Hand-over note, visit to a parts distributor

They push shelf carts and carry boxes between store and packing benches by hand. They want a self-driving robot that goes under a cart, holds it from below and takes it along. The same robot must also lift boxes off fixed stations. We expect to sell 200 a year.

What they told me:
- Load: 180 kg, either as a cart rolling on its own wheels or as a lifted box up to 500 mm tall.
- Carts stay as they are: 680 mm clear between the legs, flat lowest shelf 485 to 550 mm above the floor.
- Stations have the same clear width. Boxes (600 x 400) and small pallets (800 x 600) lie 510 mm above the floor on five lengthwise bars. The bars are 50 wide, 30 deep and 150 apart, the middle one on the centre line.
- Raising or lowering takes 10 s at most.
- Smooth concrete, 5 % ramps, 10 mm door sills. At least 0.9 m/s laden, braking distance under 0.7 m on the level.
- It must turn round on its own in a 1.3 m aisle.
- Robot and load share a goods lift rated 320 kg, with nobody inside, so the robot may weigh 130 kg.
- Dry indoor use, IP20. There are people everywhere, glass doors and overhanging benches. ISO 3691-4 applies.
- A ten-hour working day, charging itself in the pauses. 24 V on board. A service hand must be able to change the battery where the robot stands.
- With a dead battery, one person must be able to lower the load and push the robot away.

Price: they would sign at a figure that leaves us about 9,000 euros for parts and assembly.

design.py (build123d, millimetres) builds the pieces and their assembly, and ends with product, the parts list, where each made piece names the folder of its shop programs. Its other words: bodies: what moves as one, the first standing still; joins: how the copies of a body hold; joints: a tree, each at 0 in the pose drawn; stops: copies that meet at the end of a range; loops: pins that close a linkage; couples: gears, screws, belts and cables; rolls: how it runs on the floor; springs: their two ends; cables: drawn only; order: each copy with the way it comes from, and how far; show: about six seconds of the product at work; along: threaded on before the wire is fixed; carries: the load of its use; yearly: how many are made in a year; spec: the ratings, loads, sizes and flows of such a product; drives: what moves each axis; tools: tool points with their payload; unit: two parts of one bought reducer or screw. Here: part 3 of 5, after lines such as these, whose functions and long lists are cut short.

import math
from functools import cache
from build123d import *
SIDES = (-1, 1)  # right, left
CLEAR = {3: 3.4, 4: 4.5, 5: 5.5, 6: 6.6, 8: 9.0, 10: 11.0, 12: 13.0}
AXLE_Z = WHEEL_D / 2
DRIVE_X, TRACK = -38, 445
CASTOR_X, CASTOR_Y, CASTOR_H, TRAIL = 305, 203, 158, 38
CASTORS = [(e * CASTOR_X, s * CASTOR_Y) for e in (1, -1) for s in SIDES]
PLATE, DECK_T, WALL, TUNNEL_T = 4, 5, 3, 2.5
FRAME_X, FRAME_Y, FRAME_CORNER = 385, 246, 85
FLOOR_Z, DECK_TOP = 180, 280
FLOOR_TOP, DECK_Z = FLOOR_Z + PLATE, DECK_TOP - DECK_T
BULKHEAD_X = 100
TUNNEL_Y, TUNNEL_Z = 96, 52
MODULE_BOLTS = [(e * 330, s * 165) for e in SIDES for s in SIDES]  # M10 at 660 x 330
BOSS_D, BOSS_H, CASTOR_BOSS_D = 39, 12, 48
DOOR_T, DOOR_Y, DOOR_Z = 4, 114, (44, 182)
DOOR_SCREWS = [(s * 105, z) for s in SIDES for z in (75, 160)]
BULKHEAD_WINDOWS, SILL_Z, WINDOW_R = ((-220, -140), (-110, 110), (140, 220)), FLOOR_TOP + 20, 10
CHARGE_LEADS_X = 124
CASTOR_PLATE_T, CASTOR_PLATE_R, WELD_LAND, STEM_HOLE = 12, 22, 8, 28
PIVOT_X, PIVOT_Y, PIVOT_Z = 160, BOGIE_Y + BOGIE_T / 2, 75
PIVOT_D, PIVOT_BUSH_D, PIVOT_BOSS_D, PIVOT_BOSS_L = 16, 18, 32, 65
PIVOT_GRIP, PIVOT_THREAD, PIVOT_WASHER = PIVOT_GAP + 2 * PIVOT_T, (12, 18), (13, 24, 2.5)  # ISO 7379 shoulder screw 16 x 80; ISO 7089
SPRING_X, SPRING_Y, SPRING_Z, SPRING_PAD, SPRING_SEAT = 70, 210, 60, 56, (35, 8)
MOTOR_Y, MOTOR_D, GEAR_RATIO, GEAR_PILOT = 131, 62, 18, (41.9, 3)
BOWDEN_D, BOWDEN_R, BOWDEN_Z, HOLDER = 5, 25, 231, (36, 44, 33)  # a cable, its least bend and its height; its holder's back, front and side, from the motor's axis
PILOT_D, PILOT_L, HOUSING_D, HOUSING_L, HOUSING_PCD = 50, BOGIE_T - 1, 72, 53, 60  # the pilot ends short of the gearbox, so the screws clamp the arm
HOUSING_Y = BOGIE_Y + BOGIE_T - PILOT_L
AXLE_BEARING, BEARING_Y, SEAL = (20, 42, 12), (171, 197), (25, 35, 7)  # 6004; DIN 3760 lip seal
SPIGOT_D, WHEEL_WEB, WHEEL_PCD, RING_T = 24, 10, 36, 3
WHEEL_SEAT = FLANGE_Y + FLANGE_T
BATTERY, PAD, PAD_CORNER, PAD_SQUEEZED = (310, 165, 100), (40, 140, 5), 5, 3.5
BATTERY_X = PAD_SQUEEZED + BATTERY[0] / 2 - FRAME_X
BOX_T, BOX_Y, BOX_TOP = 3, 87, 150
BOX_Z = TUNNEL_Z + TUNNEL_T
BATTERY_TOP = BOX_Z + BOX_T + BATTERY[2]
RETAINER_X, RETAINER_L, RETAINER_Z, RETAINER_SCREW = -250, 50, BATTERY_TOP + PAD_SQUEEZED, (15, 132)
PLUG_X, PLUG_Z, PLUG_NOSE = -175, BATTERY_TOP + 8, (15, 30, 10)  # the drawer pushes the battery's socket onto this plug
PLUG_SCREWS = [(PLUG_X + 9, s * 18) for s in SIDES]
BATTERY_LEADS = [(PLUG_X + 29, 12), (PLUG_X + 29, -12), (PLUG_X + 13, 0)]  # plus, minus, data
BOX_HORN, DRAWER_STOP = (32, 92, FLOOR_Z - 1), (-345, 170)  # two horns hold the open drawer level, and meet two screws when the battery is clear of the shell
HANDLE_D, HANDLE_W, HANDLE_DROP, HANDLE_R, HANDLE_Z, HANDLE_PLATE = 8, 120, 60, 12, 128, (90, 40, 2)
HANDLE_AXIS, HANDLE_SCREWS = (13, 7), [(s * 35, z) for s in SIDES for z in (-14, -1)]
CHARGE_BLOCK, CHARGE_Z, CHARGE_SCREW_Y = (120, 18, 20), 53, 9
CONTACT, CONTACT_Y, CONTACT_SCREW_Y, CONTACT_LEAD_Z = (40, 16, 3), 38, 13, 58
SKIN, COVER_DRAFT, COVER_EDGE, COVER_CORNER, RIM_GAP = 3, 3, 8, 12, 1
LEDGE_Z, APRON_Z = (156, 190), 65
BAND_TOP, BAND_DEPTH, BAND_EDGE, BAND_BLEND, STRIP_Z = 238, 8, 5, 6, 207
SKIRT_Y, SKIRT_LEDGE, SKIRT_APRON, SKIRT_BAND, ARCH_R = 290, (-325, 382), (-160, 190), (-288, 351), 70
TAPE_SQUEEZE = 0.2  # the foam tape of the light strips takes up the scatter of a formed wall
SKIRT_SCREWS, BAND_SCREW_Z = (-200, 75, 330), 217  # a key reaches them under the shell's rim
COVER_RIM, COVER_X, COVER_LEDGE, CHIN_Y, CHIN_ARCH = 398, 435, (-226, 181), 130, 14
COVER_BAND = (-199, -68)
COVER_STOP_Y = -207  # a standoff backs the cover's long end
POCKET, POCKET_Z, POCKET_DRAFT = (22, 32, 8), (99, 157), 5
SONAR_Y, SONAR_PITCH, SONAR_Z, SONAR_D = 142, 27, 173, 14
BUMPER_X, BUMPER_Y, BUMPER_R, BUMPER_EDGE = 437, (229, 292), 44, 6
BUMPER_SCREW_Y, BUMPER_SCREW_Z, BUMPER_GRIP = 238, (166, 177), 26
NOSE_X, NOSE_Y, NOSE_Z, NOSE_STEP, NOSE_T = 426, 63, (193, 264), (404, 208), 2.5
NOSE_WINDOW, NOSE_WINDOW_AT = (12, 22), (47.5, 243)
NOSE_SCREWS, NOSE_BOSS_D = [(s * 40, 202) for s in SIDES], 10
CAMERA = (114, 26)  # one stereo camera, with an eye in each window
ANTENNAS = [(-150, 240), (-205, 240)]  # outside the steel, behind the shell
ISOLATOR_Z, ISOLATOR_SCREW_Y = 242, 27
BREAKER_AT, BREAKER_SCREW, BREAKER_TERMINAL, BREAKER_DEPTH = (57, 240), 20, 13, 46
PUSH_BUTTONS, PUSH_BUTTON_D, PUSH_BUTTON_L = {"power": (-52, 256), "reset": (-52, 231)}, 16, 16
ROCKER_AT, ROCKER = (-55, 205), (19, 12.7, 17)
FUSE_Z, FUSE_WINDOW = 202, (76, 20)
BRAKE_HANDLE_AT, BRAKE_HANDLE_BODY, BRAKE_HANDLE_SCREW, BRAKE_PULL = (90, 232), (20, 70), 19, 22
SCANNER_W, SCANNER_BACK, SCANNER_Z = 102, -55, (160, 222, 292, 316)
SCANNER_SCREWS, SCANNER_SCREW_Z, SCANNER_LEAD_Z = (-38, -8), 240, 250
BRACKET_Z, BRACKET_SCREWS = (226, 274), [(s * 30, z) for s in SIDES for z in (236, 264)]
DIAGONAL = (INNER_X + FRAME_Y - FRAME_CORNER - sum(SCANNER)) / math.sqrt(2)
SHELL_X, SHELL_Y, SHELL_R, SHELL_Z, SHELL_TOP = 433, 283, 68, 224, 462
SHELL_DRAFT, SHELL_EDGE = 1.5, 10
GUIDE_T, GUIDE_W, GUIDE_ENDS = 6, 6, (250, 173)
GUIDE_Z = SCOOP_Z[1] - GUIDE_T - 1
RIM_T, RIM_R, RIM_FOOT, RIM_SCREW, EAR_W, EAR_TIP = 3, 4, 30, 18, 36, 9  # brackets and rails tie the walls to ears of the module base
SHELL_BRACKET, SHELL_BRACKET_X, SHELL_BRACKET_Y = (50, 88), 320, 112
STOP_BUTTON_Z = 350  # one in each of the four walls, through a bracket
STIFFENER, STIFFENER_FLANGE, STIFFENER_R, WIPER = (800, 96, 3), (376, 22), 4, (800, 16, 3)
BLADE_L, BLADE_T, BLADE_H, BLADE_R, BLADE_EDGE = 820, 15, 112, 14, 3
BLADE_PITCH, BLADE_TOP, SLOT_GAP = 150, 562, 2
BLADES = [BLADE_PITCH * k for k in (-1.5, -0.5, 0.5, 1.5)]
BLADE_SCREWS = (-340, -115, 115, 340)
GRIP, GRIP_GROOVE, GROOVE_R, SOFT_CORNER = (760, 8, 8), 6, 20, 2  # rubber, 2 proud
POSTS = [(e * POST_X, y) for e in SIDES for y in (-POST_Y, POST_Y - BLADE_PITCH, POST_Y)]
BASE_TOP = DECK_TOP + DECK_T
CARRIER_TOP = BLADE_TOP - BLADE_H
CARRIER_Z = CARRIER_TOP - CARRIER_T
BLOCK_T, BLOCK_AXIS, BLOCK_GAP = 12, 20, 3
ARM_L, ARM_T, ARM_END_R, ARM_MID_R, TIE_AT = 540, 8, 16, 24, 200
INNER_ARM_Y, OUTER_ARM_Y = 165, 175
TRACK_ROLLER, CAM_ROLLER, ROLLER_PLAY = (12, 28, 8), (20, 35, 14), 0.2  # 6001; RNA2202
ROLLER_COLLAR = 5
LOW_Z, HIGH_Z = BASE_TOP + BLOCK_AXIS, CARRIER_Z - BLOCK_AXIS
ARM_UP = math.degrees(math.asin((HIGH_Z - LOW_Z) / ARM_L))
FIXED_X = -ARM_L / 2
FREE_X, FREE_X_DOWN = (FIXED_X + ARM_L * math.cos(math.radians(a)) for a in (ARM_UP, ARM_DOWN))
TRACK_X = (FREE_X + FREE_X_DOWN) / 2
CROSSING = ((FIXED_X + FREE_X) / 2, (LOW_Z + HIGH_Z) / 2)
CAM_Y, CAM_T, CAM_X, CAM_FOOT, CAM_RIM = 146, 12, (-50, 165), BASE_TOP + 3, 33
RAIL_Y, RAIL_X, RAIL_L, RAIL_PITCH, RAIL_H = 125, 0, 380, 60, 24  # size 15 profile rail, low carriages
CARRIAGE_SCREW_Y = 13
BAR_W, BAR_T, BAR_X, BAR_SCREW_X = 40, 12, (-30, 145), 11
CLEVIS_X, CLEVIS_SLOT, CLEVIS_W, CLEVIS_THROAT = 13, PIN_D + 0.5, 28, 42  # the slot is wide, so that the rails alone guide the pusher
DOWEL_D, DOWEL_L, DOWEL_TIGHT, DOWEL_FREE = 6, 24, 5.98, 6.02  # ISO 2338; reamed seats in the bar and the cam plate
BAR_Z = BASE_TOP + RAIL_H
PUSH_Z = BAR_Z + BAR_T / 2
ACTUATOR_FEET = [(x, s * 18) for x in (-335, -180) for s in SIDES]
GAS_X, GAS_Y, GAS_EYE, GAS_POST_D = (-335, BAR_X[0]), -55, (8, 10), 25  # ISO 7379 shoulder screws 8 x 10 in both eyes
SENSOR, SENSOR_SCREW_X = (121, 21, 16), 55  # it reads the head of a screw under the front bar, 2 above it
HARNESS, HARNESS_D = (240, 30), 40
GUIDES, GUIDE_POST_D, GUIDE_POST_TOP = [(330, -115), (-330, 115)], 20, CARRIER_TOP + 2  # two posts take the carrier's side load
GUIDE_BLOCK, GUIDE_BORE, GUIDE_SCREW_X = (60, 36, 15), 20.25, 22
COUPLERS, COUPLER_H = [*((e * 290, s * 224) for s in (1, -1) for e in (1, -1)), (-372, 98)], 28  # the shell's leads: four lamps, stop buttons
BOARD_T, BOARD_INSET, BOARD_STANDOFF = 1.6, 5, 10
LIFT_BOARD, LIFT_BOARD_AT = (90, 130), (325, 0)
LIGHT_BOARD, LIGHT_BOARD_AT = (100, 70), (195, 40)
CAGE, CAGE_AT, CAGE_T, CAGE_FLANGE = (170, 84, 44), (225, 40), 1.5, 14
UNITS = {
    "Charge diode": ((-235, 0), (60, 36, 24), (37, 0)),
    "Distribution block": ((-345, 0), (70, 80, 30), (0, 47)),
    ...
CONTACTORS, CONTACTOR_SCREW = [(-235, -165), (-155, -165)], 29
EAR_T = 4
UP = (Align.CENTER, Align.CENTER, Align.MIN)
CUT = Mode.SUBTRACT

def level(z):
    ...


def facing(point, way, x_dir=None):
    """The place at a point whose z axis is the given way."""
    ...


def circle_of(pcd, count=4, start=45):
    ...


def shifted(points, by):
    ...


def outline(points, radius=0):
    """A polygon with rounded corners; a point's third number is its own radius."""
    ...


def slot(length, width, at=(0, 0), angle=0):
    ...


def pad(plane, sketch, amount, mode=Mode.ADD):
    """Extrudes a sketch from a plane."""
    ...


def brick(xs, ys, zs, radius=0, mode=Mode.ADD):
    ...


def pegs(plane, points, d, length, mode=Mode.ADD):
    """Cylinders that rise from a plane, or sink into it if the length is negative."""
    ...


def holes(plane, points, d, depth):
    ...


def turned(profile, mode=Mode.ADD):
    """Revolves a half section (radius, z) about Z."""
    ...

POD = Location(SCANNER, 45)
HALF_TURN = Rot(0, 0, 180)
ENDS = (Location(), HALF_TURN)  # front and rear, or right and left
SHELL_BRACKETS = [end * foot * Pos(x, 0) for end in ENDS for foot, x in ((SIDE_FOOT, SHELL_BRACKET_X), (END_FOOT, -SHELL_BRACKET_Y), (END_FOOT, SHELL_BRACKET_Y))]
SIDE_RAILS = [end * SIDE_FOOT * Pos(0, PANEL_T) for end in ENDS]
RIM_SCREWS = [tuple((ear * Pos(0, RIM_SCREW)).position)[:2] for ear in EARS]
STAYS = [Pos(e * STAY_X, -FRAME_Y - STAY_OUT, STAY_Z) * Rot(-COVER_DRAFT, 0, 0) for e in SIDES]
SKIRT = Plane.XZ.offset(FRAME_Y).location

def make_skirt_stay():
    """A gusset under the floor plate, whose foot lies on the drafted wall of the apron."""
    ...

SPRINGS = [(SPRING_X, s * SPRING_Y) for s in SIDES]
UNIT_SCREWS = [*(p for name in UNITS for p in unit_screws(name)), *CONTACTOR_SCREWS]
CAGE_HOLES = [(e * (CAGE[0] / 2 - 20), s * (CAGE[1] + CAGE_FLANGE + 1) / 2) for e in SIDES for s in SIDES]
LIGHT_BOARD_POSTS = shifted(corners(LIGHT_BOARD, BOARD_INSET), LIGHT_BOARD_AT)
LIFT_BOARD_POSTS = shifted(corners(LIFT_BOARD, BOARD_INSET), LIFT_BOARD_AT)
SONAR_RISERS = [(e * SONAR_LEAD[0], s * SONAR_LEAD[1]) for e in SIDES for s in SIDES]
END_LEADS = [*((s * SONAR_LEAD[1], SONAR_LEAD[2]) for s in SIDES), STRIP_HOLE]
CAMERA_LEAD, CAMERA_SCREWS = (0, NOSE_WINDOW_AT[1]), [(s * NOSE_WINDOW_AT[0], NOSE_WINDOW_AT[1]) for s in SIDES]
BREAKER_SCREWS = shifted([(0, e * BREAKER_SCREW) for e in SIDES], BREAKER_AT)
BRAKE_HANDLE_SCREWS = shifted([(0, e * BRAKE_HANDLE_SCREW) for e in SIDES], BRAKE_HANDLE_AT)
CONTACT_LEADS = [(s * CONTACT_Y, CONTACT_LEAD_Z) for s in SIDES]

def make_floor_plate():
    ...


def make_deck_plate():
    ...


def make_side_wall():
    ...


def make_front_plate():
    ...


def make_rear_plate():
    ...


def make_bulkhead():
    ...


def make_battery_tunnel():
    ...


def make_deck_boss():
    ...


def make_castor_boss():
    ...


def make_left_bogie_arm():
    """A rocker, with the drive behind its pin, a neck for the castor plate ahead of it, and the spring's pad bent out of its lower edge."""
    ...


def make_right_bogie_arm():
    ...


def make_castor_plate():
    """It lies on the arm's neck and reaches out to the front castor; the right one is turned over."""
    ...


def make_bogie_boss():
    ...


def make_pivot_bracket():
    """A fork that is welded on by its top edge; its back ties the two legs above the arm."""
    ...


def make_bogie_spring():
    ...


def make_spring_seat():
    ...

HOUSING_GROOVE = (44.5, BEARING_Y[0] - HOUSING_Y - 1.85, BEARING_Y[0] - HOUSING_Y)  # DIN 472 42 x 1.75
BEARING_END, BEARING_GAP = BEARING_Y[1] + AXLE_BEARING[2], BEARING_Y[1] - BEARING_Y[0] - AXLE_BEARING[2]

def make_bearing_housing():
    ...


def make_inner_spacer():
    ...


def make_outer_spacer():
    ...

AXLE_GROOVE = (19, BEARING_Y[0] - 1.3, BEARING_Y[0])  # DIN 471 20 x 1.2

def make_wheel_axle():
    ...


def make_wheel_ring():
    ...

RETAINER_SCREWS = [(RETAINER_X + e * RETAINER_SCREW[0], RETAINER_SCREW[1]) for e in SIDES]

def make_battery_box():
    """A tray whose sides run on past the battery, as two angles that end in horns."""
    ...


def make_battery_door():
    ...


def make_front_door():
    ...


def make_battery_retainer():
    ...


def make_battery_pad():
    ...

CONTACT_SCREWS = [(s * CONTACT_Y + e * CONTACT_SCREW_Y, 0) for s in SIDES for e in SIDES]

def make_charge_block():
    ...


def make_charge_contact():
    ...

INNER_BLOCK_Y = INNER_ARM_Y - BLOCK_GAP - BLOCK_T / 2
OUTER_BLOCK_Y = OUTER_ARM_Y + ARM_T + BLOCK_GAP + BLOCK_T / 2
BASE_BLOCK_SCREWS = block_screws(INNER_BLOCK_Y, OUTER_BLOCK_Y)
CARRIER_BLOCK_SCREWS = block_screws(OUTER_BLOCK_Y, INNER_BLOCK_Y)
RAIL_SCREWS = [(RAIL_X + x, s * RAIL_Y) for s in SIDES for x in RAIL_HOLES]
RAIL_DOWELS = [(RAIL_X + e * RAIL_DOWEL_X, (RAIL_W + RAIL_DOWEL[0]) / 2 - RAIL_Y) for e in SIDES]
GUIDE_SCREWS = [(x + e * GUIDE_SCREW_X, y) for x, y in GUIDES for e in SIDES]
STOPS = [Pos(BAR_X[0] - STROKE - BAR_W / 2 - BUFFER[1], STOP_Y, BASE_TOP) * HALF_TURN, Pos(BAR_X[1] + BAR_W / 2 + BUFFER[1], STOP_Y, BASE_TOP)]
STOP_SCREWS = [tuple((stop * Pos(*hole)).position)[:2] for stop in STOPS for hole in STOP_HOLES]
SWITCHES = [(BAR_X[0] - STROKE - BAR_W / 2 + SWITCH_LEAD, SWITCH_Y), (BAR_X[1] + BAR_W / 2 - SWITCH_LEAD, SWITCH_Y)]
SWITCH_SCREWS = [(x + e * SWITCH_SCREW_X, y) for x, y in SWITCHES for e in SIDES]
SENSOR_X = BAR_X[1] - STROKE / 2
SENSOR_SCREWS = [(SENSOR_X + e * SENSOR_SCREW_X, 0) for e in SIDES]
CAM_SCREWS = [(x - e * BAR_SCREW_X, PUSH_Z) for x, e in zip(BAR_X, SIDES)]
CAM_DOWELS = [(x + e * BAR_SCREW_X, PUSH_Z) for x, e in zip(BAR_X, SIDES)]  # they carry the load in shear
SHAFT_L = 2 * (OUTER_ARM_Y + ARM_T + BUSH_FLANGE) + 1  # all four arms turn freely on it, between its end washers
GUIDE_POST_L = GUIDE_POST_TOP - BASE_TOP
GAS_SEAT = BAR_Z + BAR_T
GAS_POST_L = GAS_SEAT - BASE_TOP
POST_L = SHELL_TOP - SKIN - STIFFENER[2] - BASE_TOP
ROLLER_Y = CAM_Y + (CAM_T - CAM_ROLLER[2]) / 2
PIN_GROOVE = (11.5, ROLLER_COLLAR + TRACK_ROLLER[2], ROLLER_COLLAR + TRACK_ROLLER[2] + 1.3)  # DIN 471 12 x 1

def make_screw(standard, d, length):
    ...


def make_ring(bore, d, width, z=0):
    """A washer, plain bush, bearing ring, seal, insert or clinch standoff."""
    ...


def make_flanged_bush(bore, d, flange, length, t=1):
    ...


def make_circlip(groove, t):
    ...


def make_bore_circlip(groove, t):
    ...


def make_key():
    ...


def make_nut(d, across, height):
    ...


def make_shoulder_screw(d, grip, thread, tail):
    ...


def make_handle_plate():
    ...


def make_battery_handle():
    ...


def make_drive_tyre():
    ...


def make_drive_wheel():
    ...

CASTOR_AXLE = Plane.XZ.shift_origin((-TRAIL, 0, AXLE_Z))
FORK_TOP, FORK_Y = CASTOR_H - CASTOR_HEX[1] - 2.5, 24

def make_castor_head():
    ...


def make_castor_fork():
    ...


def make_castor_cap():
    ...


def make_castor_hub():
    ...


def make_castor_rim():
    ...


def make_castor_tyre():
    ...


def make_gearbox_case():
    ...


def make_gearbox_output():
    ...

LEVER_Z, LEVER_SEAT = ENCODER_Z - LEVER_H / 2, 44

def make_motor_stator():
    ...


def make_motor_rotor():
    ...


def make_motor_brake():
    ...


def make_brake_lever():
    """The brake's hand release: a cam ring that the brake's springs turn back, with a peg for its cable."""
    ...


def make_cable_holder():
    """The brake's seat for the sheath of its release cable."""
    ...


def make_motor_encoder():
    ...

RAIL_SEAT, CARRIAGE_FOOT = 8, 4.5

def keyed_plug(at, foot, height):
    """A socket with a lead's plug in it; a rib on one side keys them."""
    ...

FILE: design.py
@cache
def make_coupler():
    with BuildPart() as coupler:
        brick((-8, 8), (-7, 7), (0, 12), 2)
        keyed_plug((0, 0), 12, COUPLER_H - 12)
    return coupler.part


# ---------------------------------------------------------------- bought: sensors and electrics

def scanner_plan():
    r = SCANNER_W / 2
    return outline([(SCANNER_BACK, -r, 5), (r, -r, r - 1), (r, r, r - 1), (SCANNER_BACK, r, 5)])


@cache
def make_scanner_body():
    with BuildPart() as body:
        pad(level(SCANNER_Z[1]), scanner_plan(), SCANNER_Z[2] - SCANNER_Z[1])
        for s in SIDES:
            pegs(Plane.XZ.offset(s * SCANNER_W / 2), [(x, SCANNER_SCREW_Z) for x in SCANNER_SCREWS], 5, -s * 9, CUT)
    return body.part


@cache
def make_scanner_window():
    foot, top = SCANNER_Z[:2]
    with BuildPart() as hood:
        turned([(0, foot), (53, foot, 1.5), (53, foot + 5, 1.5), (47, foot + 7), (48, foot + 24, 2), (45, foot + 26), (37, top - 6), (40, top - 5), (40, top), (0, top)])
    return hood.part


@cache
def make_scanner_plug():
    with BuildPart() as plug:
        pad(level(SCANNER_Z[2]), scanner_plan(), SCANNER_Z[3] - SCANNER_Z[2])
        fillet(plug.edges().group_by(Axis.Z)[-1], 3)
    return plug.part


@cache
def make_depth_camera():
    (length, width), face = CAMERA, NOSE_X - FRAME_X
    eyes = [(s * NOSE_WINDOW_AT[0], 0) for s in SIDES]
    with BuildPart() as camera:
        brick((-length / 2, length / 2), (-width / 2, width / 2), (0, face - NOSE_T - 1), 8)
        for eye in eyes:
            pad(Plane.XY, slot(NOSE_WINDOW[1] - 1, NOSE_WINDOW[0] - 1, eye, 90), face)
        holes(level(face), [(x, e * 5) for x, _ in eyes for e in SIDES], 8, 0.5)  # an imager and a projector in each
        pegs(Plane.XY, eyes, 4, 7, CUT)
    return camera.part


ANTENNA_STUD, ANTENNA_JACK = 12, 22  # the stud ends in an SMA jack


@cache
def make_antenna():
    with BuildPart() as antenna:
        turned([(0, -ANTENNA_JACK), (3.1, -ANTENNA_JACK), (3.1, -ANTENNA_STUD), (4, -ANTENNA_STUD), (4, 0), (18, 0), (17, 18, 8), (0, 18)])
    return antenna.part


SONAR_BODY = 26


@cache
def make_sonar():
    with BuildPart() as sonar:
        brick((-24, 24), (-11, 11), (0, SONAR_BODY), 4)
        pegs(Plane.XY, [(e * SONAR_PITCH / 2, 0) for e in SIDES], SONAR_D, COVER_X - FRAME_X - 1)
        pegs(Plane.XY, [(e * SONAR_PITCH / 2, 0) for e in SIDES], SONAR_D + 4, COVER_X - FRAME_X - SKIN - 1)  # these collars back the cover
        holes(level(SONAR_BODY), [(0, 0)], CLEAR[4], SONAR_BODY)
    return sonar.part


@cache
def make_battery():
    length, width, height = BATTERY
    with BuildPart() as pack:
        Box(length, width, height, align=UP)
        fillet(pack.edges(), 4)
        with Locations((PLUG_X - BATTERY_X, 0, height + PLUG_Z - BATTERY_TOP)):
            Box(40, 44, 2 * (PLUG_Z - BATTERY_TOP), align=(Align.MAX, Align.CENTER, Align.CENTER))
            Box(2 * PLUG_NOSE[0], PLUG_NOSE[1] + 1, PLUG_NOSE[2] + 1, mode=CUT)
    return pack.part


@cache
def make_battery_plug():
    length, width, height = PLUG_NOSE
    half = [(PLUG_X + 1, width / 2), (PLUG_X - length + 8, width / 2), (PLUG_X - length, width / 2 - 5)]
    with BuildPart() as plug:
        brick((PLUG_X + 1, PLUG_X + 40), (-25, 25), (BATTERY_TOP + 2, FLOOR_Z), 3)
        pad(level(PLUG_Z - height / 2), outline([*half, *((x, -y) for x, y in reversed(half))]), height)
        holes(level(FLOOR_Z), PLUG_SCREWS, 4, 10)
    return plug.part


KNOB_STEM = [(0, 0), (10, 0), (10, 6), (6, 6), (6, 14), (0, 14)]


@cache
def make_isolator():
    with BuildPart() as isolator:
        brick((-34, 34), (-22, 22), (0, 6), 8)
        pegs(Plane.XY, [(0, 0)], 36, -PLATE - 20)
        pegs(Plane.XY, [(0, 0)], 36, 14)
        turned([(r + 0.1 * (r > 0), z) for r, z in KNOB_STEM], CUT)
        holes(level(6), [(s * ISOLATOR_SCREW_Y, 0) for s in SIDES], CLEAR[4], 6)
    return isolator.part


@cache
def make_isolator_knob():
    with BuildPart() as knob:
        turned([(0, 14), (20, 14), (20, 38, 5), (0, 38)])
        turned(KNOB_STEM)
        holes(level(38), circle_of(44, 6), 11, 18)
    return knob.part


@cache
def make_breaker():
    with BuildPart() as breaker:
        brick((-10, 10), (-26, 26), (6 - BREAKER_DEPTH, 0), 2)
        for e in SIDES:  # line and load terminals
            brick((-7, 7), (e * BREAKER_TERMINAL - 4, e * BREAKER_TERMINAL + 4), (-BREAKER_DEPTH, 0))
        pegs(Plane.XY, [(0, 0)], PUSH_BUTTON_D, PLATE + 1)
        brick((-4, 4), (0, 6), (0, PLATE + 16), 2)  # toggle
        holes(Plane.XY, [(0, e * BREAKER_SCREW) for e in SIDES], 4, 6)
    return breaker.part


@cache
def make_push_button():
    r = PUSH_BUTTON_D / 2
    with BuildPart() as button:
        turned([(0, -PUSH_BUTTON_L), (r, -PUSH_BUTTON_L), (r, 0), (r + 1.5, 0), (r + 1.5, 2), (r, 3), (r - 2, 3), (0, 2.5)])
    return button.part


@cache
def make_brake_switch():
    length, width, depth = ROCKER
    with BuildPart() as switch:
        brick((-length / 2, length / 2), (-width / 2, width / 2), (-11, 0))
        brick((-3.9, 3.9), (-2.4, 2.4), (-depth, 0))
        brick((-10.5, 10.5), (-7.5, 7.5), (0, 2))
        pad(Plane.XZ.offset(-5), outline([(-8.3, 2), (8.3, 2), (8.3, 5.1), (-8.3, 3.1)]), 10)
    return switch.part


BRAKE_HANDLE_END, BRAKE_HANDLE_CORES = 14 - BRAKE_HANDLE_BODY[1], 3.5


@cache
def make_brake_handle_body():
    d, length = BRAKE_HANDLE_BODY
    with BuildPart() as body:
        pad(Plane.XY, slot(2 * BRAKE_HANDLE_SCREW + 12, d + 4, angle=90), EAR_T)
        pegs(level(-length), [(0, 0)], d, length + 12)
        holes(level(12), [(0, 0)], 8.1, length)
        pegs(level(BRAKE_HANDLE_END), [(0, 0)], 14.1, BRAKE_PULL + 6, CUT)
        pegs(level(-length), [(0, e * BRAKE_HANDLE_CORES) for e in SIDES], BOWDEN_D + 0.4, length + BRAKE_HANDLE_END, CUT)
        holes(level(EAR_T), [(0, e * BRAKE_HANDLE_SCREW) for e in SIDES], CLEAR[4], EAR_T)
    return body.part


@cache
def make_brake_handle():
    end = BRAKE_HANDLE_END
    with BuildPart() as handle:
        turned([(0, end), (7, end), (7, end + 6), (4, end + 6), (4, 13), (6, 13), (6, 26, 3), (13, 28, 2), (13, 36, 3), (0, 36)])
    return handle.part


@cache
def make_contactor():
    with BuildPart() as contactor:
        brick((-9, 9), (-CONTACTOR_SCREW - 6, CONTACTOR_SCREW + 6), (0, EAR_T), 6)
        turned([(0, 0), (22, 0), (22, 36, 3), (0, 36)])
        pegs(level(36), [(e * 11, 0) for e in SIDES], 8, 5)
        holes(level(EAR_T), [(0, s * CONTACTOR_SCREW) for s in SIDES], CLEAR[4], EAR_T)
    return contactor.part


PLUG_H, PLUG_PITCH, LEDGE_H, STUD = 26, 17, 10, (9, 5)


def row(leads, x=None, y=None):
    """Sockets side by side, at a given x or y."""
    names = leads.split(", ")
    steps = [PLUG_PITCH * (k - (len(names) - 1) / 2) for k in range(len(names))]
    return {name: (step, y) if x is None else (x, step) for name, step in zip(names, steps)}

SOCKETS = {
    "Computer": row("rear right sonar, rear left sonar, power button, battery, front right sonar, router, camera", y=55)
    | row("driver, inertial sensor, supply, light board, safety controller, lift board, front left sonar", y=72) | row("rear scanner, front scanner", y=38),
    "Safety controller": row("driver, right encoder, coil 1, coil 2, data, stop buttons", y=-34) | row("left encoder, supply, reset, rear scanner, brake handle, front scanner", y=-17),
    "Converter": row("input, lift board, router, computer, driver, light board, safety controller", y=-24),
    "Motor driver": row("data, logic, brake release, enable", x=42),
    "Distribution block": row("lift, brake release, converter", x=27),
    "Router": row("antenna 1, antenna 2", y=-34) | row("data, supply", y=34),
    "Inertial sensor": row("data", y=0),
}
STUDS = {
    "Distribution block": {"switched": (-9, -32), "plus out": (5, -24), "plus in": (5, 9), "charge minus": (5, 22), "minus in": (5, 34), "minus out": (-9, 32)},
    "Motor driver": {"plus": (-40, -55), "minus": (-40, -38)},
    "Charge diode": {"in": (20, 0), "out": (-20, 0)},
}
DRIVER_PLUGS, DRIVER_PLUG_Z, DRIVER_PLUG_L = {"motor": 40, "brake": 26, "encoder": 12}, 14, 10  # in both sides


def ledge(name):
    """The height at which a unit's sockets stand."""
    return max(UNITS[name][1][2] - PLUG_H, LEDGE_H)


@cache
def make_unit(name):
    """A cased electrical unit on a foot with two ears; its sockets stand on a ledge, each with its plug."""
    _, (length, width, height), (dx, dy) = UNITS[name]
    x, y, sockets = length / 2, width / 2, SOCKETS.get(name, {}).values()
    with BuildPart() as unit:
        brick((-x, x), (-y, y), (0, height), 3)
        brick((-dx - 7, dx + 7), (-dy - 7, dy + 7), (0, EAR_T), 4)
        holes(level(EAR_T), [(s * dx, s * dy) for s in SIDES], CLEAR[4], EAR_T)
        if name in ("Computer", "Converter", "Motor driver"):  # cooling fins
            with Locations((0, 0, height)), GridLocations(1, 8, 1, int(width / 8) - 1):
                Box(length - 50, 5, 16, mode=CUT)
        if name == "Motor driver":
            with Locations([(at, 0, DRIVER_PLUG_Z) for at in DRIVER_PLUGS.values()]):
                Box(11, width + 2 * DRIVER_PLUG_L, 11)
        elif name == "Safety controller":  # four modules in a row
            with Locations((0, 0, height)), GridLocations(length / 4, 1, 3, 1):
                Box(1, width, 10, mode=CUT)
        elif name == "Speaker":  # cone
            turned([(0, height - 8), (8, height - 8), (x - 3, height), (0, height)], CUT)
        elif name == "Distribution block":  # blade fuses, which stand out through the rear plate
            with Locations((-x, 0, FUSE_Z - FLOOR_TOP)), GridLocations(1, 12, 1, 6):
                Box(22, 4, 15)
        if sockets:
            with Locations([(*at, ledge(name)) for at in sockets]):
                Box(30, 30, height, align=UP, mode=CUT)
        for at in sockets:
            keyed_plug(at, ledge(name), PLUG_H)
        if name in STUDS:
            pegs(level(height), STUDS[name].values(), *STUD)
    return unit.part


# ---------------------------------------------------------------- places

X, Y, Z = Vector(1, 0, 0), Vector(0, 1, 0), Vector(0, 0, 1)
OUTSIDE = Plane.YZ.offset(FRAME_X).location
COVER = Plane.YZ.offset(COVER_RIM).location
DRIVES = [facing((DRIVE_X, 0, AXLE_Z), s * Y, Z) for s in SIDES]
MOTORS = [Pos(DRIVE_X, s * MOTOR_Y) for s in SIDES]
PIVOTS = [facing((PIVOT_X, s * PIVOT_Y, PIVOT_Z), s * Y, X) for s in SIDES]
CASTOR_WHEELS = [Pos(*c) * CASTOR_AXLE.location for c in CASTORS]
INNER_PINS, OUTER_PINS = (
    [facing((x, s * y, z), way * s * Y) for x, z in ends for s in SIDES]
    for ends, y, way in ((((FIXED_X, LOW_Z), (FREE_X, HIGH_Z)), INNER_ARM_Y, -1), (((FIXED_X, HIGH_Z), (FREE_X, LOW_Z)), OUTER_ARM_Y + ARM_T, 1)))
ROLLER_PINS = INNER_PINS[2:] + OUTER_PINS[2:]
INNER_ARMS, OUTER_ARMS = ([facing((CROSSING[0], s * y, CROSSING[1]), s * Y, X.rotate(Axis.Y, a)) for s in SIDES] for y, a in ((INNER_ARM_Y, -ARM_UP), (OUTER_ARM_Y, ARM_UP)))
CENTRE = [facing((CROSSING[0], 0, CROSSING[1]), s * Y) for s in SIDES]
SIDE_WALL = Pos(0, -SHELL_Y, SHELL_Z) * Rot(90 - SHELL_DRAFT, 0, 0)
REAR_WALL = HALF_TURN * Pos(SHELL_X, 0, SHELL_Z) * Rot(0, -SHELL_DRAFT, 0) * Plane.YZ.location
BUTTONS = [end * wall * Pos(-u, (STOP_BUTTON_Z - SHELL_Z) / math.cos(math.radians(SHELL_DRAFT)))  # rear, left, front, right
           for end in ENDS for wall, u in ((REAR_WALL, SHELL_BRACKET_Y), (HALF_TURN * SIDE_WALL, -SHELL_BRACKET_X))]
REAR = HALF_TURN * OUTSIDE
LEVERS = [motor * Pos(0, 0, LEVER_Z) * end for motor, end in zip(MOTORS, ENDS)]
SEATS = [place for x, y in SPRINGS for place in (Pos(x, y, SPRING_Z), Pos(x, y, FLOOR_Z) * Rot(180, 0, 0))]
HANDLE = REAR * Pos(0, HANDLE_Z, DOOR_T)
LIGHTS = ((1, 1), (-1, -1), (1, -1), (-1, 1))  # the corners of the left bezels, then of the right ones
UNDER_SKIN = SHELL_TOP - SKIN
FLIP = Rot(180, 0, 0)
LIGHT_BARS = [end * place for place in (Pos(0, 0, GUIDE_Z), Pos(0, 0, GUIDE_Z + GUIDE_T) * FLIP) for end in ENDS]


def at(points, z=0, frames=(Location(),), turn=Location()):
    """Places at points of a frame's plane, z above it, in each of the frames."""
    return [frame * Pos(x, y, z) * turn for frame in frames for x, y in points]


def along(frames, *heights):
    return [frame * Pos(0, 0, z) for frame in frames for z in heights]


def both(place):
    return [end * place for end in ENDS]


def blocks(x, base_y, carrier_y):
    return [*at([(x, s * base_y) for s in SIDES], BASE_TOP, turn=Rot(90, 0, 0)), *at([(x, s * carrier_y) for s in SIDES], CARRIER_Z, turn=Rot(-90, 0, 0))]


HERE = [Location()]
AT = {
    "Floor plate": [Pos(0, 0, FLOOR_Z)],
    "Deck plate": [Pos(0, 0, DECK_Z)],
    "Side wall": list(ENDS),
    "Front plate": along([OUTSIDE], -PLATE),
    "Rear plate": along([REAR], -PLATE),
    "Bulkhead": both(Plane.YZ.offset(BULKHEAD_X - WALL / 2).location),
    "Battery tunnel": HERE,
    "Deck boss": at(MODULE_BOLTS, DECK_Z - BOSS_H),
    "Castor boss": at(CASTORS[2:], CASTOR_H),
    "Skirt stay": [end * stay for end in ENDS for stay in STAYS],

    "Right bogie arm": HERE,
    "Left bogie arm": HERE,
    "Castor plate": at(CASTORS[:1], CASTOR_H + CASTOR_PLATE_T, turn=FLIP) + at(CASTORS[1:2], CASTOR_H),
    "Bogie boss": [facing((PIVOT_X, s * (PIVOT_Y - PIVOT_BOSS_L / 2), PIVOT_Z), s * Y) for s in SIDES],
    "Bogie bush": [facing((PIVOT_X, s * (PIVOT_Y + e * PIVOT_BOSS_L / 2), PIVOT_Z), e * s * Y) for s in SIDES for e in SIDES],
    "Pivot bracket": at([(PIVOT_X, s * PIVOT_Y) for s in SIDES], PIVOT_Z),
    "Bogie pin": along(PIVOTS, PIVOT_GRIP / 2),
    "Bogie washer": along(PIVOTS, -PIVOT_GRIP / 2 - PIVOT_WASHER[2]),
    "Bogie nut": at([(0, 0)], -PIVOT_GRIP / 2 - PIVOT_WASHER[2], PIVOTS, FLIP),
    "Bogie spring": at(SPRINGS, SPRING_Z),
    "Spring seat": SEATS,
    "Spring seat screw": along(SEATS, SPRING_SEAT[1]),
    "Bearing housing": along(DRIVES, HOUSING_Y),
    "Axle bearing outer ring": along(DRIVES, *BEARING_Y),
    "Axle bearing inner ring": along(DRIVES, *BEARING_Y),
    "Inner spacer": along(DRIVES, BEARING_Y[1] - BEARING_GAP),
    "Outer spacer": along(DRIVES, BEARING_Y[1] - BEARING_GAP),
    "Housing circlip": along(DRIVES, BEARING_Y[0] - 1.75),
    "Axle seal": along(DRIVES, HOUSING_Y + HOUSING_L - SEAL[2]),
    "Wheel axle": DRIVES,
    "Axle circlip": along(DRIVES, BEARING_Y[0] - 1.2),
    "Axle key": DRIVES,
    "Housing screw": at(circle_of(HOUSING_PCD), HOUSING_Y + HOUSING_L, DRIVES),
    "Gearbox case": DRIVES,
    "Gearbox output": DRIVES,
    "Motor stator": MOTORS,
    "Motor rotor": MOTORS,
    "Motor brake": MOTORS,
    "Motor encoder": MOTORS,
    "Brake lever": LEVERS,
    "Cable holder": [motor * Pos(0, 0, BOWDEN_Z) * turn for motor, turn in zip(MOTORS, (FLIP, Location()))],
    "Drive wheel": along(DRIVES, TRACK / 2),
    "Drive tyre": along(DRIVES, TRACK / 2),
    "Wheel ring": along(DRIVES, WHEEL_SEAT + WHEEL_WEB),
    "Wheel screw": at(circle_of(WHEEL_PCD), WHEEL_SEAT + WHEEL_WEB + RING_T, DRIVES),
    "Castor head": at(CASTORS),
    "Castor fork": at(CASTORS),
    "Castor cap": [wheel * turn * Pos(0, 0, FORK_Y) for wheel in CASTOR_WHEELS for turn in (Location(), FLIP)],
    "Castor hub": CASTOR_WHEELS,
    "Castor rim": CASTOR_WHEELS,
    "Castor tyre": CASTOR_WHEELS,

    "Battery box": HERE,
    "Battery door": [REAR],
    "Handle plate": [HANDLE],
    "Battery handle": [HANDLE],
    "Handle screw": at(HANDLE_SCREWS, HANDLE_PLATE[2], [HANDLE]),
    "Drawer stop screw": [facing((DRAWER_STOP[0], s * TUNNEL_Y, DRAWER_STOP[1]), s * Y) for s in SIDES],
    "Battery": [Pos(BATTERY_X, 0, BOX_Z + BOX_T)],
    "Battery retainer": HERE,
    "Battery pad": [Pos(RETAINER_X, 0, RETAINER_Z - PAD[2]), facing((-FRAME_X, 0, HANDLE_Z), X, Z)],
    "Battery plug": HERE,
    "Plug screw": at(PLUG_SCREWS, FLOOR_TOP),
    "Retainer screw": [facing((x, s * (BOX_Y + BOX_T), z), s * Y) for s in SIDES for x, z in RETAINER_SCREWS],
    "Front door": [OUTSIDE],
    "Door screw": at(DOOR_SCREWS, DOOR_T, both(OUTSIDE)),
    "Charge block": at([(0, CHARGE_Z)], DOOR_T, [OUTSIDE]),
    "Charge block screw": at([(s * CHARGE_SCREW_Y, CHARGE_Z) for s in SIDES], DOOR_T + CHARGE_BLOCK[2], [OUTSIDE]),
    "Charge contact": at([(s * CONTACT_Y, CHARGE_Z) for s in SIDES], DOOR_T + CHARGE_BLOCK[2], [OUTSIDE]),
    "Contact screw": at(shifted(CONTACT_SCREWS, (0, CHARGE_Z)), DOOR_T + CHARGE_BLOCK[2] + CONTACT[2], [OUTSIDE]),

    **{name: at([unit[0]], FLOOR_TOP) for name, unit in UNITS.items()},
    "Contactor": at(CONTACTORS, FLOOR_TOP),
    "Unit screw": at(UNIT_SCREWS, FLOOR_TOP + EAR_T),
    "Isolator": [REAR * Pos(0, ISOLATOR_Z)],
    "Isolator knob": [REAR * Pos(0, ISOLATOR_Z)],
    "Isolator screw": at([(s * ISOLATOR_SCREW_Y, ISOLATOR_Z) for s in SIDES], 6, [REAR]),
    "Breaker": at([BREAKER_AT], -PLATE, [REAR]),
    "Breaker screw": at(BREAKER_SCREWS, 0, [REAR]),
    "Push button": at(PUSH_BUTTONS.values(), 0, [REAR]),
    "Button nut": at(PUSH_BUTTONS.values(), -PLATE, [REAR], FLIP),
    "Brake switch": at([ROCKER_AT], 0, [REAR]),
    "Brake handle body": at([BRAKE_HANDLE_AT], 0, [REAR]),
    "Brake handle": at([BRAKE_HANDLE_AT], 0, [REAR]),
    "Brake handle screw": at(BRAKE_HANDLE_SCREWS, EAR_T, [REAR]),
    "Antenna": at(ANTENNAS, 0, [OUTSIDE]),
    "Antenna nut": at(ANTENNAS, -PLATE, [OUTSIDE], FLIP),
    "Board standoff": at(LIGHT_BOARD_POSTS, FLOOR_Z) + at(LIFT_BOARD_POSTS, DECK_TOP),
    "Light board": at([LIGHT_BOARD_AT], FLOOR_Z + BOARD_STANDOFF),
    "Lift board": at([LIFT_BOARD_AT], DECK_TOP + BOARD_STANDOFF),
    "Board screw": at(LIGHT_BOARD_POSTS, FLOOR_Z + BOARD_STANDOFF + BOARD_T) + at(LIFT_BOARD_POSTS, DECK_TOP + BOARD_STANDOFF + BOARD_T),
    "Board cage": at([CAGE_AT], FLOOR_TOP),
    "Cage screw": at(shifted(CAGE_HOLES, CAGE_AT), FLOOR_TOP + CAGE_T),
    "Scanner bracket": both(POD),
    "Scanner bracket screw": at(BRACKET_SCREWS, WALL, both(POD * Plane.YZ.offset(DIAGONAL).location)),
    "Small cable bush": at(SONAR_RISERS + BATTERY_LEADS, FLOOR_TOP) + at([CAMERA_LEAD], -PLATE, [OUTSIDE], FLIP) + at(END_LEADS, -PLATE, both(OUTSIDE), FLIP),
    "Large cable bush": at([(CHARGE_LEADS_X, 0)], FLOOR_TOP) + at([(0, SCANNER_LEAD_Z)], -PLATE, both(POD * Plane.YZ.offset(DIAGONAL).location), FLIP),
    "Door bush": at(CONTACT_LEADS, 0, [OUTSIDE]),
    "Long edge trim": at([(e * BULKHEAD_X, 0) for e in SIDES], SILL_Z),
    "Short edge trim": at([(e * BULKHEAD_X, sum(ends) / 2) for e in SIDES for ends in BULKHEAD_WINDOWS[::2]], SILL_Z),
    "Scanner body": both(POD),
    "Scanner window": both(POD),
    "Scanner plug": both(POD),
    "Scanner screw": [pod * facing((x, s * (SCANNER_W / 2 + WALL), SCANNER_SCREW_Z), s * Y) for pod in both(POD) for s in SIDES for x in SCANNER_SCREWS],
    "Depth camera": at([CAMERA_LEAD], 0, [OUTSIDE]),
    "Camera screw": at(CAMERA_SCREWS, -PLATE, [OUTSIDE], FLIP),
    "Camera housing": [OUTSIDE],
    "Housing insert": at(NOSE_SCREWS, 0, [OUTSIDE], FLIP),
    "Camera housing screw": at(NOSE_SCREWS, -PLATE, [OUTSIDE], FLIP),
    "Sonar": at([(s * SONAR_Y, SONAR_Z) for s in SIDES], 0, both(OUTSIDE)),
    "Sonar screw": at([(s * SONAR_Y, SONAR_Z) for s in SIDES], SONAR_BODY, both(OUTSIDE)),

    "Side skirt": both(SKIRT),
    "Skirt block": at([(x, BAND_SCREW_Z) for x in SKIRT_SCREWS], 0, both(SKIRT)),
    "Skirt screw": at([(x, BAND_SCREW_Z) for x in SKIRT_SCREWS], BAND_DEPTH, both(SKIRT)),
    "Stay screw": [end * stay * Pos(0, 0, -SKIN) * FLIP for end in ENDS for stay in STAYS],
    "Side light strip": at([(sum(SKIRT_BAND) / 2, STRIP_Z)], BAND_DEPTH - TAPE_SQUEEZE, both(SKIRT)),
    "End cover": both(COVER),
    "Cover standoff": at([(0, z) for z in POCKET_Z], DOOR_T, both(OUTSIDE)),
    "Cover stop": at([(COVER_STOP_Y, SONAR_Z)], 0, both(OUTSIDE)),
    "Cover screw": at([(0, z) for z in POCKET_Z], COVER_X - POCKET[2] - COVER_RIM, both(COVER)),
    "End light strip": at([(sum(COVER_BAND) / 2, STRIP_Z)], BAND_DEPTH - TAPE_SQUEEZE, both(COVER)),
    "Corner bumper": both(Pos(FRAME_X, -BUMPER_Y[0], LEDGE_Z[0])),
    "Bumper screw": at([(-BUMPER_SCREW_Y, z) for z in BUMPER_SCREW_Z], BUMPER_GRIP, both(OUTSIDE)),

    "Module base": [Pos(0, 0, DECK_TOP)],
    "Module bolt": at(MODULE_BOLTS, BASE_TOP),
    "Grommet": at([HARNESS], DECK_TOP),
    "Coupler": at(COUPLERS, BASE_TOP),
    "Rail dowel": at(RAIL_DOWELS, DECK_TOP),
    "Rail": at([(RAIL_X, s * RAIL_Y) for s in SIDES], BASE_TOP),
    "Rail screw": at(RAIL_SCREWS, BASE_TOP + RAIL_SEAT),
    "Carriage": at([(x, s * RAIL_Y) for s in SIDES for x in BAR_X], BASE_TOP),
    "Slotted bar": [Pos(BAR_X[0], 0, BAR_Z)],
    "Push bar": [Pos(BAR_X[1], 0, BAR_Z) * HALF_TURN],
    "Target screw": [Pos(BAR_X[1], 0, BAR_Z) * FLIP],
    "Height sensor": [Pos(SENSOR_X, 0, BASE_TOP)],
    "Height sensor screw": at(SENSOR_SCREWS, BASE_TOP + SENSOR[2] - 5),
    "Carriage screw": at([(x, s * RAIL_Y + e * CARRIAGE_SCREW_Y) for x in BAR_X for s in SIDES for e in SIDES], BAR_Z + BAR_T),
    "Cam plate": along([Plane.XZ.location], CAM_Y, -CAM_Y - CAM_T),
    "Cam screw": [facing((x, s * (CAM_Y + CAM_T), z), s * Y) for s in SIDES for x, z in CAM_SCREWS],
    "Cam dowel": [facing((x, s * (CAM_Y + CAM_T - DOWEL_L), z), s * Y) for x, z in CAM_DOWELS for s in SIDES],
    "Actuator case": HERE,
    "Actuator rod": HERE,
    "Actuator screw": at(ACTUATOR_FEET, DECK_TOP, turn=FLIP),
    "Clevis pin": [Pos(CLEVIS_X, 0, PUSH_Z + 15)],
    "Gas spring post": [Pos(GAS_X[0], GAS_Y, BASE_TOP + GAS_POST_L / 2)],
    "Gas spring post screw": [Pos(GAS_X[0], GAS_Y, DECK_TOP) * FLIP],
    "Gas spring tube": [Pos(GAS_X[0], GAS_Y, GAS_SEAT + GAS_EYE[1] / 2)],
    "Gas spring rod": [Pos(GAS_X[1], GAS_Y, GAS_SEAT + GAS_EYE[1] / 2) * HALF_TURN],
    "Gas spring pin": at([(x, GAS_Y) for x in GAS_X], GAS_SEAT + GAS_EYE[1]),
    "Stop bracket": STOPS,
    "Stop bracket screw": at(STOP_SCREWS, BASE_TOP + PLATE),
    "Buffer": [stop * facing((0, 0, PUSH_Z - BASE_TOP), X) for stop in STOPS],
    "Limit switch": at(SWITCHES, BASE_TOP),
    "Limit switch screw": at(SWITCH_SCREWS, BASE_TOP + EAR_T),
    "Centre shaft": CENTRE[:1],
    "Roller spacer": CENTRE[:1],
    "Cam roller": along(CENTRE, ROLLER_Y),
    "Thrust ring": along(CENTRE, ROLLER_Y + CAM_ROLLER[2]),
    "Inner arm": INNER_ARMS,
    "Arm bush": along(INNER_ARMS + OUTER_ARMS, ARM_T),
    "Arm tie": [INNER_ARMS[0] * Pos(TIE_AT, 0, -INNER_ARM_Y)],
    "Tie screw": at([(TIE_AT, 0)], ARM_T, INNER_ARMS),
    "Outer arm": OUTER_ARMS,
    "Shaft washer": along(CENTRE, SHAFT_L / 2),
    "Shaft screw": along(CENTRE, SHAFT_L / 2 + 2),
    "Pivot pin": INNER_PINS[:2] + OUTER_PINS[:2],
    "Pivot bush": [pin * Pos(0, 0, BLOCK_GAP) * FLIP for pin in INNER_PINS[:2] + OUTER_PINS[:2]],
    "Roller pin": ROLLER_PINS,
    "Track roller": along(ROLLER_PINS, ROLLER_COLLAR),
    "Pin circlip": [*along(ROLLER_PINS, PIN_GROOVE[1]), Pos(CLEVIS_X, 0, PUSH_Z - 16)],
    "Pivot block": blocks(FIXED_X, INNER_BLOCK_Y, OUTER_BLOCK_Y),
    "Track block": blocks(TRACK_X, OUTER_BLOCK_Y, INNER_BLOCK_Y),
    "Base block screw": at(BASE_BLOCK_SCREWS, DECK_TOP, turn=FLIP),
    "Carrier block screw": at(CARRIER_BLOCK_SCREWS, CARRIER_TOP),
    "Carrier plate": [Pos(0, 0, CARRIER_Z)],
    "Guide block": at(GUIDES, CARRIER_Z - GUIDE_BLOCK[2]),
    "Guide block screw": at(GUIDE_SCREWS, CARRIER_TOP),
    "Guide post": at(GUIDES, BASE_TOP + GUIDE_POST_L / 2),
    "Guide post screw": at(GUIDES, DECK_TOP, turn=FLIP),
    "Blade": at([(0, y) for y in BLADES], CARRIER_TOP, turn=Rot(90, 0, 0)),
    "Grip strip": at([(0, y) for y in BLADES], BLADE_TOP - GRIP_GROOVE),
    "Blade screw": at([(x, y) for y in BLADES for x in BLADE_SCREWS], CARRIER_Z, turn=FLIP),
    "Shell post": at(POSTS, BASE_TOP + POST_L / 2),
    "Post screw": at(POSTS, DECK_TOP, turn=FLIP),

    "Shell": HERE,
    "Shell screw": at(POSTS, SHELL_TOP),
    "Side panel": both(SIDE_WALL * Pos(0, 0.1, -SKIN)),
    "Shell bracket": along(SHELL_BRACKETS, BASE_TOP),
    "Side rail": along(SIDE_RAILS, BASE_TOP),
    "Rim nut": at(RIM_SCREWS, BASE_TOP + RIM_T),
    "Rim screw": at(RIM_SCREWS, DECK_TOP, turn=FLIP),
    "Top stiffener": [Pos(0, y, UNDER_SKIN - STIFFENER[2]) * ENDS[y < 0] for y in (-BLADE_PITCH, 0, BLADE_PITCH)],
    "Wiper": at([(0, y + s * ((BLADE_T + WIPER[1]) / 2 + 0.1)) for y in BLADES for s in SIDES], UNDER_SKIN - WIPER[2]),
    "Left bezel": list(ENDS),
    "Right bezel": list(ENDS),
    "Light guide": LIGHT_BARS,
    "Corner lamp": LIGHT_BARS,
    "Stop button": BUTTONS,
    "Stop mushroom": BUTTONS,
    "Stop contacts": along(BUTTONS, -SKIN - RIM_T),
}

SCREWS = {
    "Spring seat screw": ("ISO4762", 4, 12), "Housing screw": ("ISO4762", 5, 65), "Wheel screw": ("ISO7380", 6, 20), "Plug screw": ("ISO4762", 4, 12),
    "Retainer screw": ("ISO7380", 3, 6), "Door screw": ("ISO7380", 4, 8), "Charge block screw": ("ISO7380", 4, 25), "Contact screw": ("ISO10642", 3, 12),
    "Unit screw": ("ISO4762", 4, 8), "Isolator screw": ("ISO4762", 4, 10), "Board screw": ("ISO7380", 3, 6), "Cage screw": ("ISO7380", 4, 6),
    "Scanner bracket screw": ("ISO7380", 4, 8), "Scanner screw": ("ISO7380", 5, 10), "Camera screw": ("ISO4762", 4, 10),
    "Camera housing screw": ("ISO4762", 4, 12), "Sonar screw": ("ISO4762", 4, 30), "Skirt screw": ("ISO7380", 4, 12), "Cover screw": ("ISO7380", 4, 10),
    "Bumper screw": ("ISO7380", 4, 30), "Module bolt": ("ISO4762", 10, 20), "Rail screw": ("ISO4762", 4, 12), "Carriage screw": ("ISO4762", 4, 18),
    "Cam screw": ("ISO7380", 6, 25), "Actuator screw": ("ISO7380", 8, 16), "Stop bracket screw": ("ISO4762", 5, 10), "Limit switch screw": ("ISO4762", 4, 8),
    "Tie screw": ("ISO10642", 8, 25), "Shaft screw": ("ISO7380", 8, 16), "Base block screw": ("ISO7380", 6, 16), "Carrier block screw": ("ISO7380", 6, 16),
    "Blade screw": ("ISO10642", 5, 20), "Post screw": ("ISO7380", 4, 12), "Shell screw": ("ISO7380", 4, 16), "Handle screw": ("ISO7380", 4, 6),
    "Drawer stop screw": ("ISO4762", 5, 12), "Breaker screw": ("ISO7380", 4, 8), "Guide block screw": ("ISO7380", 6, 20), "Guide post screw": ("ISO4762", 10, 25),
    "Target screw": ("ISO4762", 6, 10), "Height sensor screw": ("ISO4762", 4, 16), "Gas spring post screw": ("ISO4762", 6, 16), "Rim screw": ("ISO7380", 5, 12),
    "Stay screw": ("ISO7380", 4, 8), "Brake handle screw": ("ISO7380", 4, 8),
}
COVER_STANDOFF, COVER_STOP = COVER_X - POCKET[2] - SKIN - FRAME_X - DOOR_T, COVER_X - SKIN - FRAME_X
SHORT_TRIM, LONG_TRIM = (b - a - 2 * WINDOW_R for a, b in BULKHEAD_WINDOWS[:2])

if __name__ == "__main__":
    assembly = Compound(children=[
        *[place * make_floor_plate() for place in AT["Floor plate"]],  # Floor plate
        *[place * make_deck_plate() for place in AT["Deck plate"]],  # Deck plate
        *[place * make_side_wall() for place in AT["Side wall"]],  # Side wall
        *[place * make_front_plate() for place in AT["Front plate"]],  # Front plate
        *[place * make_rear_plate() for place in AT["Rear plate"]],  # Rear plate
        *[place * make_bulkhead() for place in AT["Bulkhead"]],  # Bulkhead
        *[place * make_battery_tunnel() for place in AT["Battery tunnel"]],  # Battery tunnel
        *[place * make_deck_boss() for place in AT["Deck boss"]],  # Deck boss
        *[place * make_castor_boss() for place in AT["Castor boss"]],  # Castor boss
        *[place * make_skirt_stay() for place in AT["Skirt stay"]],  # Skirt stay
        *[place * make_right_bogie_arm() for place in AT["Right bogie arm"]],  # Right bogie arm
        *[place * make_left_bogie_arm() for place in AT["Left bogie arm"]],  # Left bogie arm
        *[place * make_castor_plate() for place in AT["Castor plate"]],  # Castor plate
        *[place * make_bogie_boss() for place in AT["Bogie boss"]],  # Bogie boss
        *[place * make_flanged_bush(PIVOT_D, PIVOT_BUSH_D, 24, 17) for place in AT["Bogie bush"]],  # Bogie bush
        *[place * make_pivot_bracket() for place in AT["Pivot bracket"]],  # Pivot bracket

        *[place * make_shoulder_screw(PIVOT_D, PIVOT_GRIP, *PIVOT_THREAD) for place in AT["Bogie pin"]],  # Bogie pin
        *[place * make_ring(*PIVOT_WASHER) for place in AT["Bogie washer"]],  # Bogie washer
        *[place * make_nut(PIVOT_THREAD[0], 18, 10.8) for place in AT["Bogie nut"]],  # Bogie nut
        *[place * make_bogie_spring() for place in AT["Bogie spring"]],  # Bogie spring
        *[place * make_spring_seat() for place in AT["Spring seat"]],  # Spring seat
        *[place * make_screw(*SCREWS["Spring seat screw"]) for place in AT["Spring seat screw"]],  # Spring seat screw
        *[place * make_bearing_housing() for place in AT["Bearing housing"]],  # Bearing housing
        *[place * make_ring(27.1, *AXLE_BEARING[1:]) for place in AT["Axle bearing outer ring"]],  # Axle bearing outer ring
        *[place * make_ring(AXLE_BEARING[0], 27, AXLE_BEARING[2]) for place in AT["Axle bearing inner ring"]],  # Axle bearing inner ring
        *[place * make_inner_spacer() for place in AT["Inner spacer"]],  # Inner spacer
        *[place * make_outer_spacer() for place in AT["Outer spacer"]],  # Outer spacer
        *[place * make_bore_circlip(HOUSING_GROOVE[0], 1.75) for place in AT["Housing circlip"]],  # Housing circlip
        *[place * make_ring(*SEAL) for place in AT["Axle seal"]],  # Axle seal
        *[place * make_wheel_axle() for place in AT["Wheel axle"]],  # Wheel axle
        *[place * make_circlip(AXLE_GROOVE[0], 1.2) for place in AT["Axle circlip"]],  # Axle circlip
        *[place * make_key() for place in AT["Axle key"]],  # Axle key
        *[place * make_screw(*SCREWS["Housing screw"]) for place in AT["Housing screw"]],  # Housing screw
        *[place * make_gearbox_case() for place in AT["Gearbox case"]],  # Gearbox case
        *[place * make_gearbox_output() for place in AT["Gearbox output"]],  # Gearbox output
        *[place * make_motor_stator() for place in AT["Motor stator"]],  # Motor stator
        *[place * make_motor_rotor() for place in AT["Motor rotor"]],  # Motor rotor
        *[place * make_motor_brake() for place in AT["Motor brake"]],  # Motor brake
        *[place * make_motor_encoder() for place in AT["Motor encoder"]],  # Motor encoder
        *[place * make_brake_lever() for place in AT["Brake lever"]],  # Brake lever
        *[place * make_cable_holder() for place in AT["Cable holder"]],  # Cable holder
        *[place * make_drive_wheel() for place in AT["Drive wheel"]],  # Drive wheel
        *[place * make_drive_tyre() for place in AT["Drive tyre"]],  # Drive tyre
        *[place * make_wheel_ring() for place in AT["Wheel ring"]],  # Wheel ring
        *[place * make_screw(*SCREWS["Wheel screw"]) for place in AT["Wheel screw"]],  # Wheel screw
        *[place * make_castor_head() for place in AT["Castor head"]],  # Castor head
        *[place * make_castor_fork() for place in AT["Castor fork"]],  # Castor fork
        *[place * make_castor_cap() for place in AT["Castor cap"]],  # Castor cap
        *[place * make_castor_hub() for place in AT["Castor hub"]],  # Castor hub
        *[place * make_castor_rim() for place in AT["Castor rim"]],  # Castor rim
        *[place * make_castor_tyre() for place in AT["Castor tyre"]],  # Castor tyre
        *[place * make_battery_box() for place in AT["Battery box"]],  # Battery box
        *[place * make_battery_door() for place in AT["Battery door"]],  # Battery door
        *[place * make_handle_plate() for place in AT["Handle plate"]],  # Handle plate
        *[place * make_battery_handle() for place in AT["Battery handle"]],  # Battery handle
        *[place * make_screw(*SCREWS["Handle screw"]) for place in AT["Handle screw"]],  # Handle screw
        *[place * make_screw(*SCREWS["Drawer stop screw"]) for place in AT["Drawer stop screw"]],  # Drawer stop screw
        *[place * make_battery() for place in AT["Battery"]],  # Battery
        *[place * make_battery_retainer() for place in AT["Battery retainer"]],  # Battery retainer
        *[place * make_battery_pad() for place in AT["Battery pad"]],  # Battery pad
        *[place * make_battery_plug() for place in AT["Battery plug"]],  # Battery plug
        *[place * make_screw(*SCREWS["Plug screw"]) for place in AT["Plug screw"]],  # Plug screw
        *[place * make_screw(*SCREWS["Retainer screw"]) for place in AT["Retainer screw"]],  # Retainer screw
        *[place * make_front_door() for place in AT["Front door"]],  # Front door
        *[place * make_screw(*SCREWS["Door screw"]) for place in AT["Door screw"]],  # Door screw
        *[place * make_charge_block() for place in AT["Charge block"]],  # Charge block
        *[place * make_screw(*SCREWS["Charge block screw"]) for place in AT["Charge block screw"]],  # Charge block screw
        *[place * make_charge_contact() for place in AT["Charge contact"]],  # Charge contact
        *[place * make_screw(*SCREWS["Contact screw"]) for place in AT["Contact screw"]],  # Contact screw
        *[place * make_unit("Charge diode") for place in AT["Charge diode"]],  # Charge diode
        *[place * make_unit("Distribution block") for place in AT["Distribution block"]],  # Distribution block
        *[place * make_unit("Converter") for place in AT["Converter"]],  # Converter
        *[place * make_unit("Motor driver") for place in AT["Motor driver"]],  # Motor driver
        *[place * make_unit("Inertial sensor") for place in AT["Inertial sensor"]],  # Inertial sensor
        *[place * make_unit("Computer") for place in AT["Computer"]],  # Computer
        *[place * make_unit("Safety controller") for place in AT["Safety controller"]],  # Safety controller
        *[place * make_unit("Router") for place in AT["Router"]],  # Router
        *[place * make_unit("Speaker") for place in AT["Speaker"]],  # Speaker
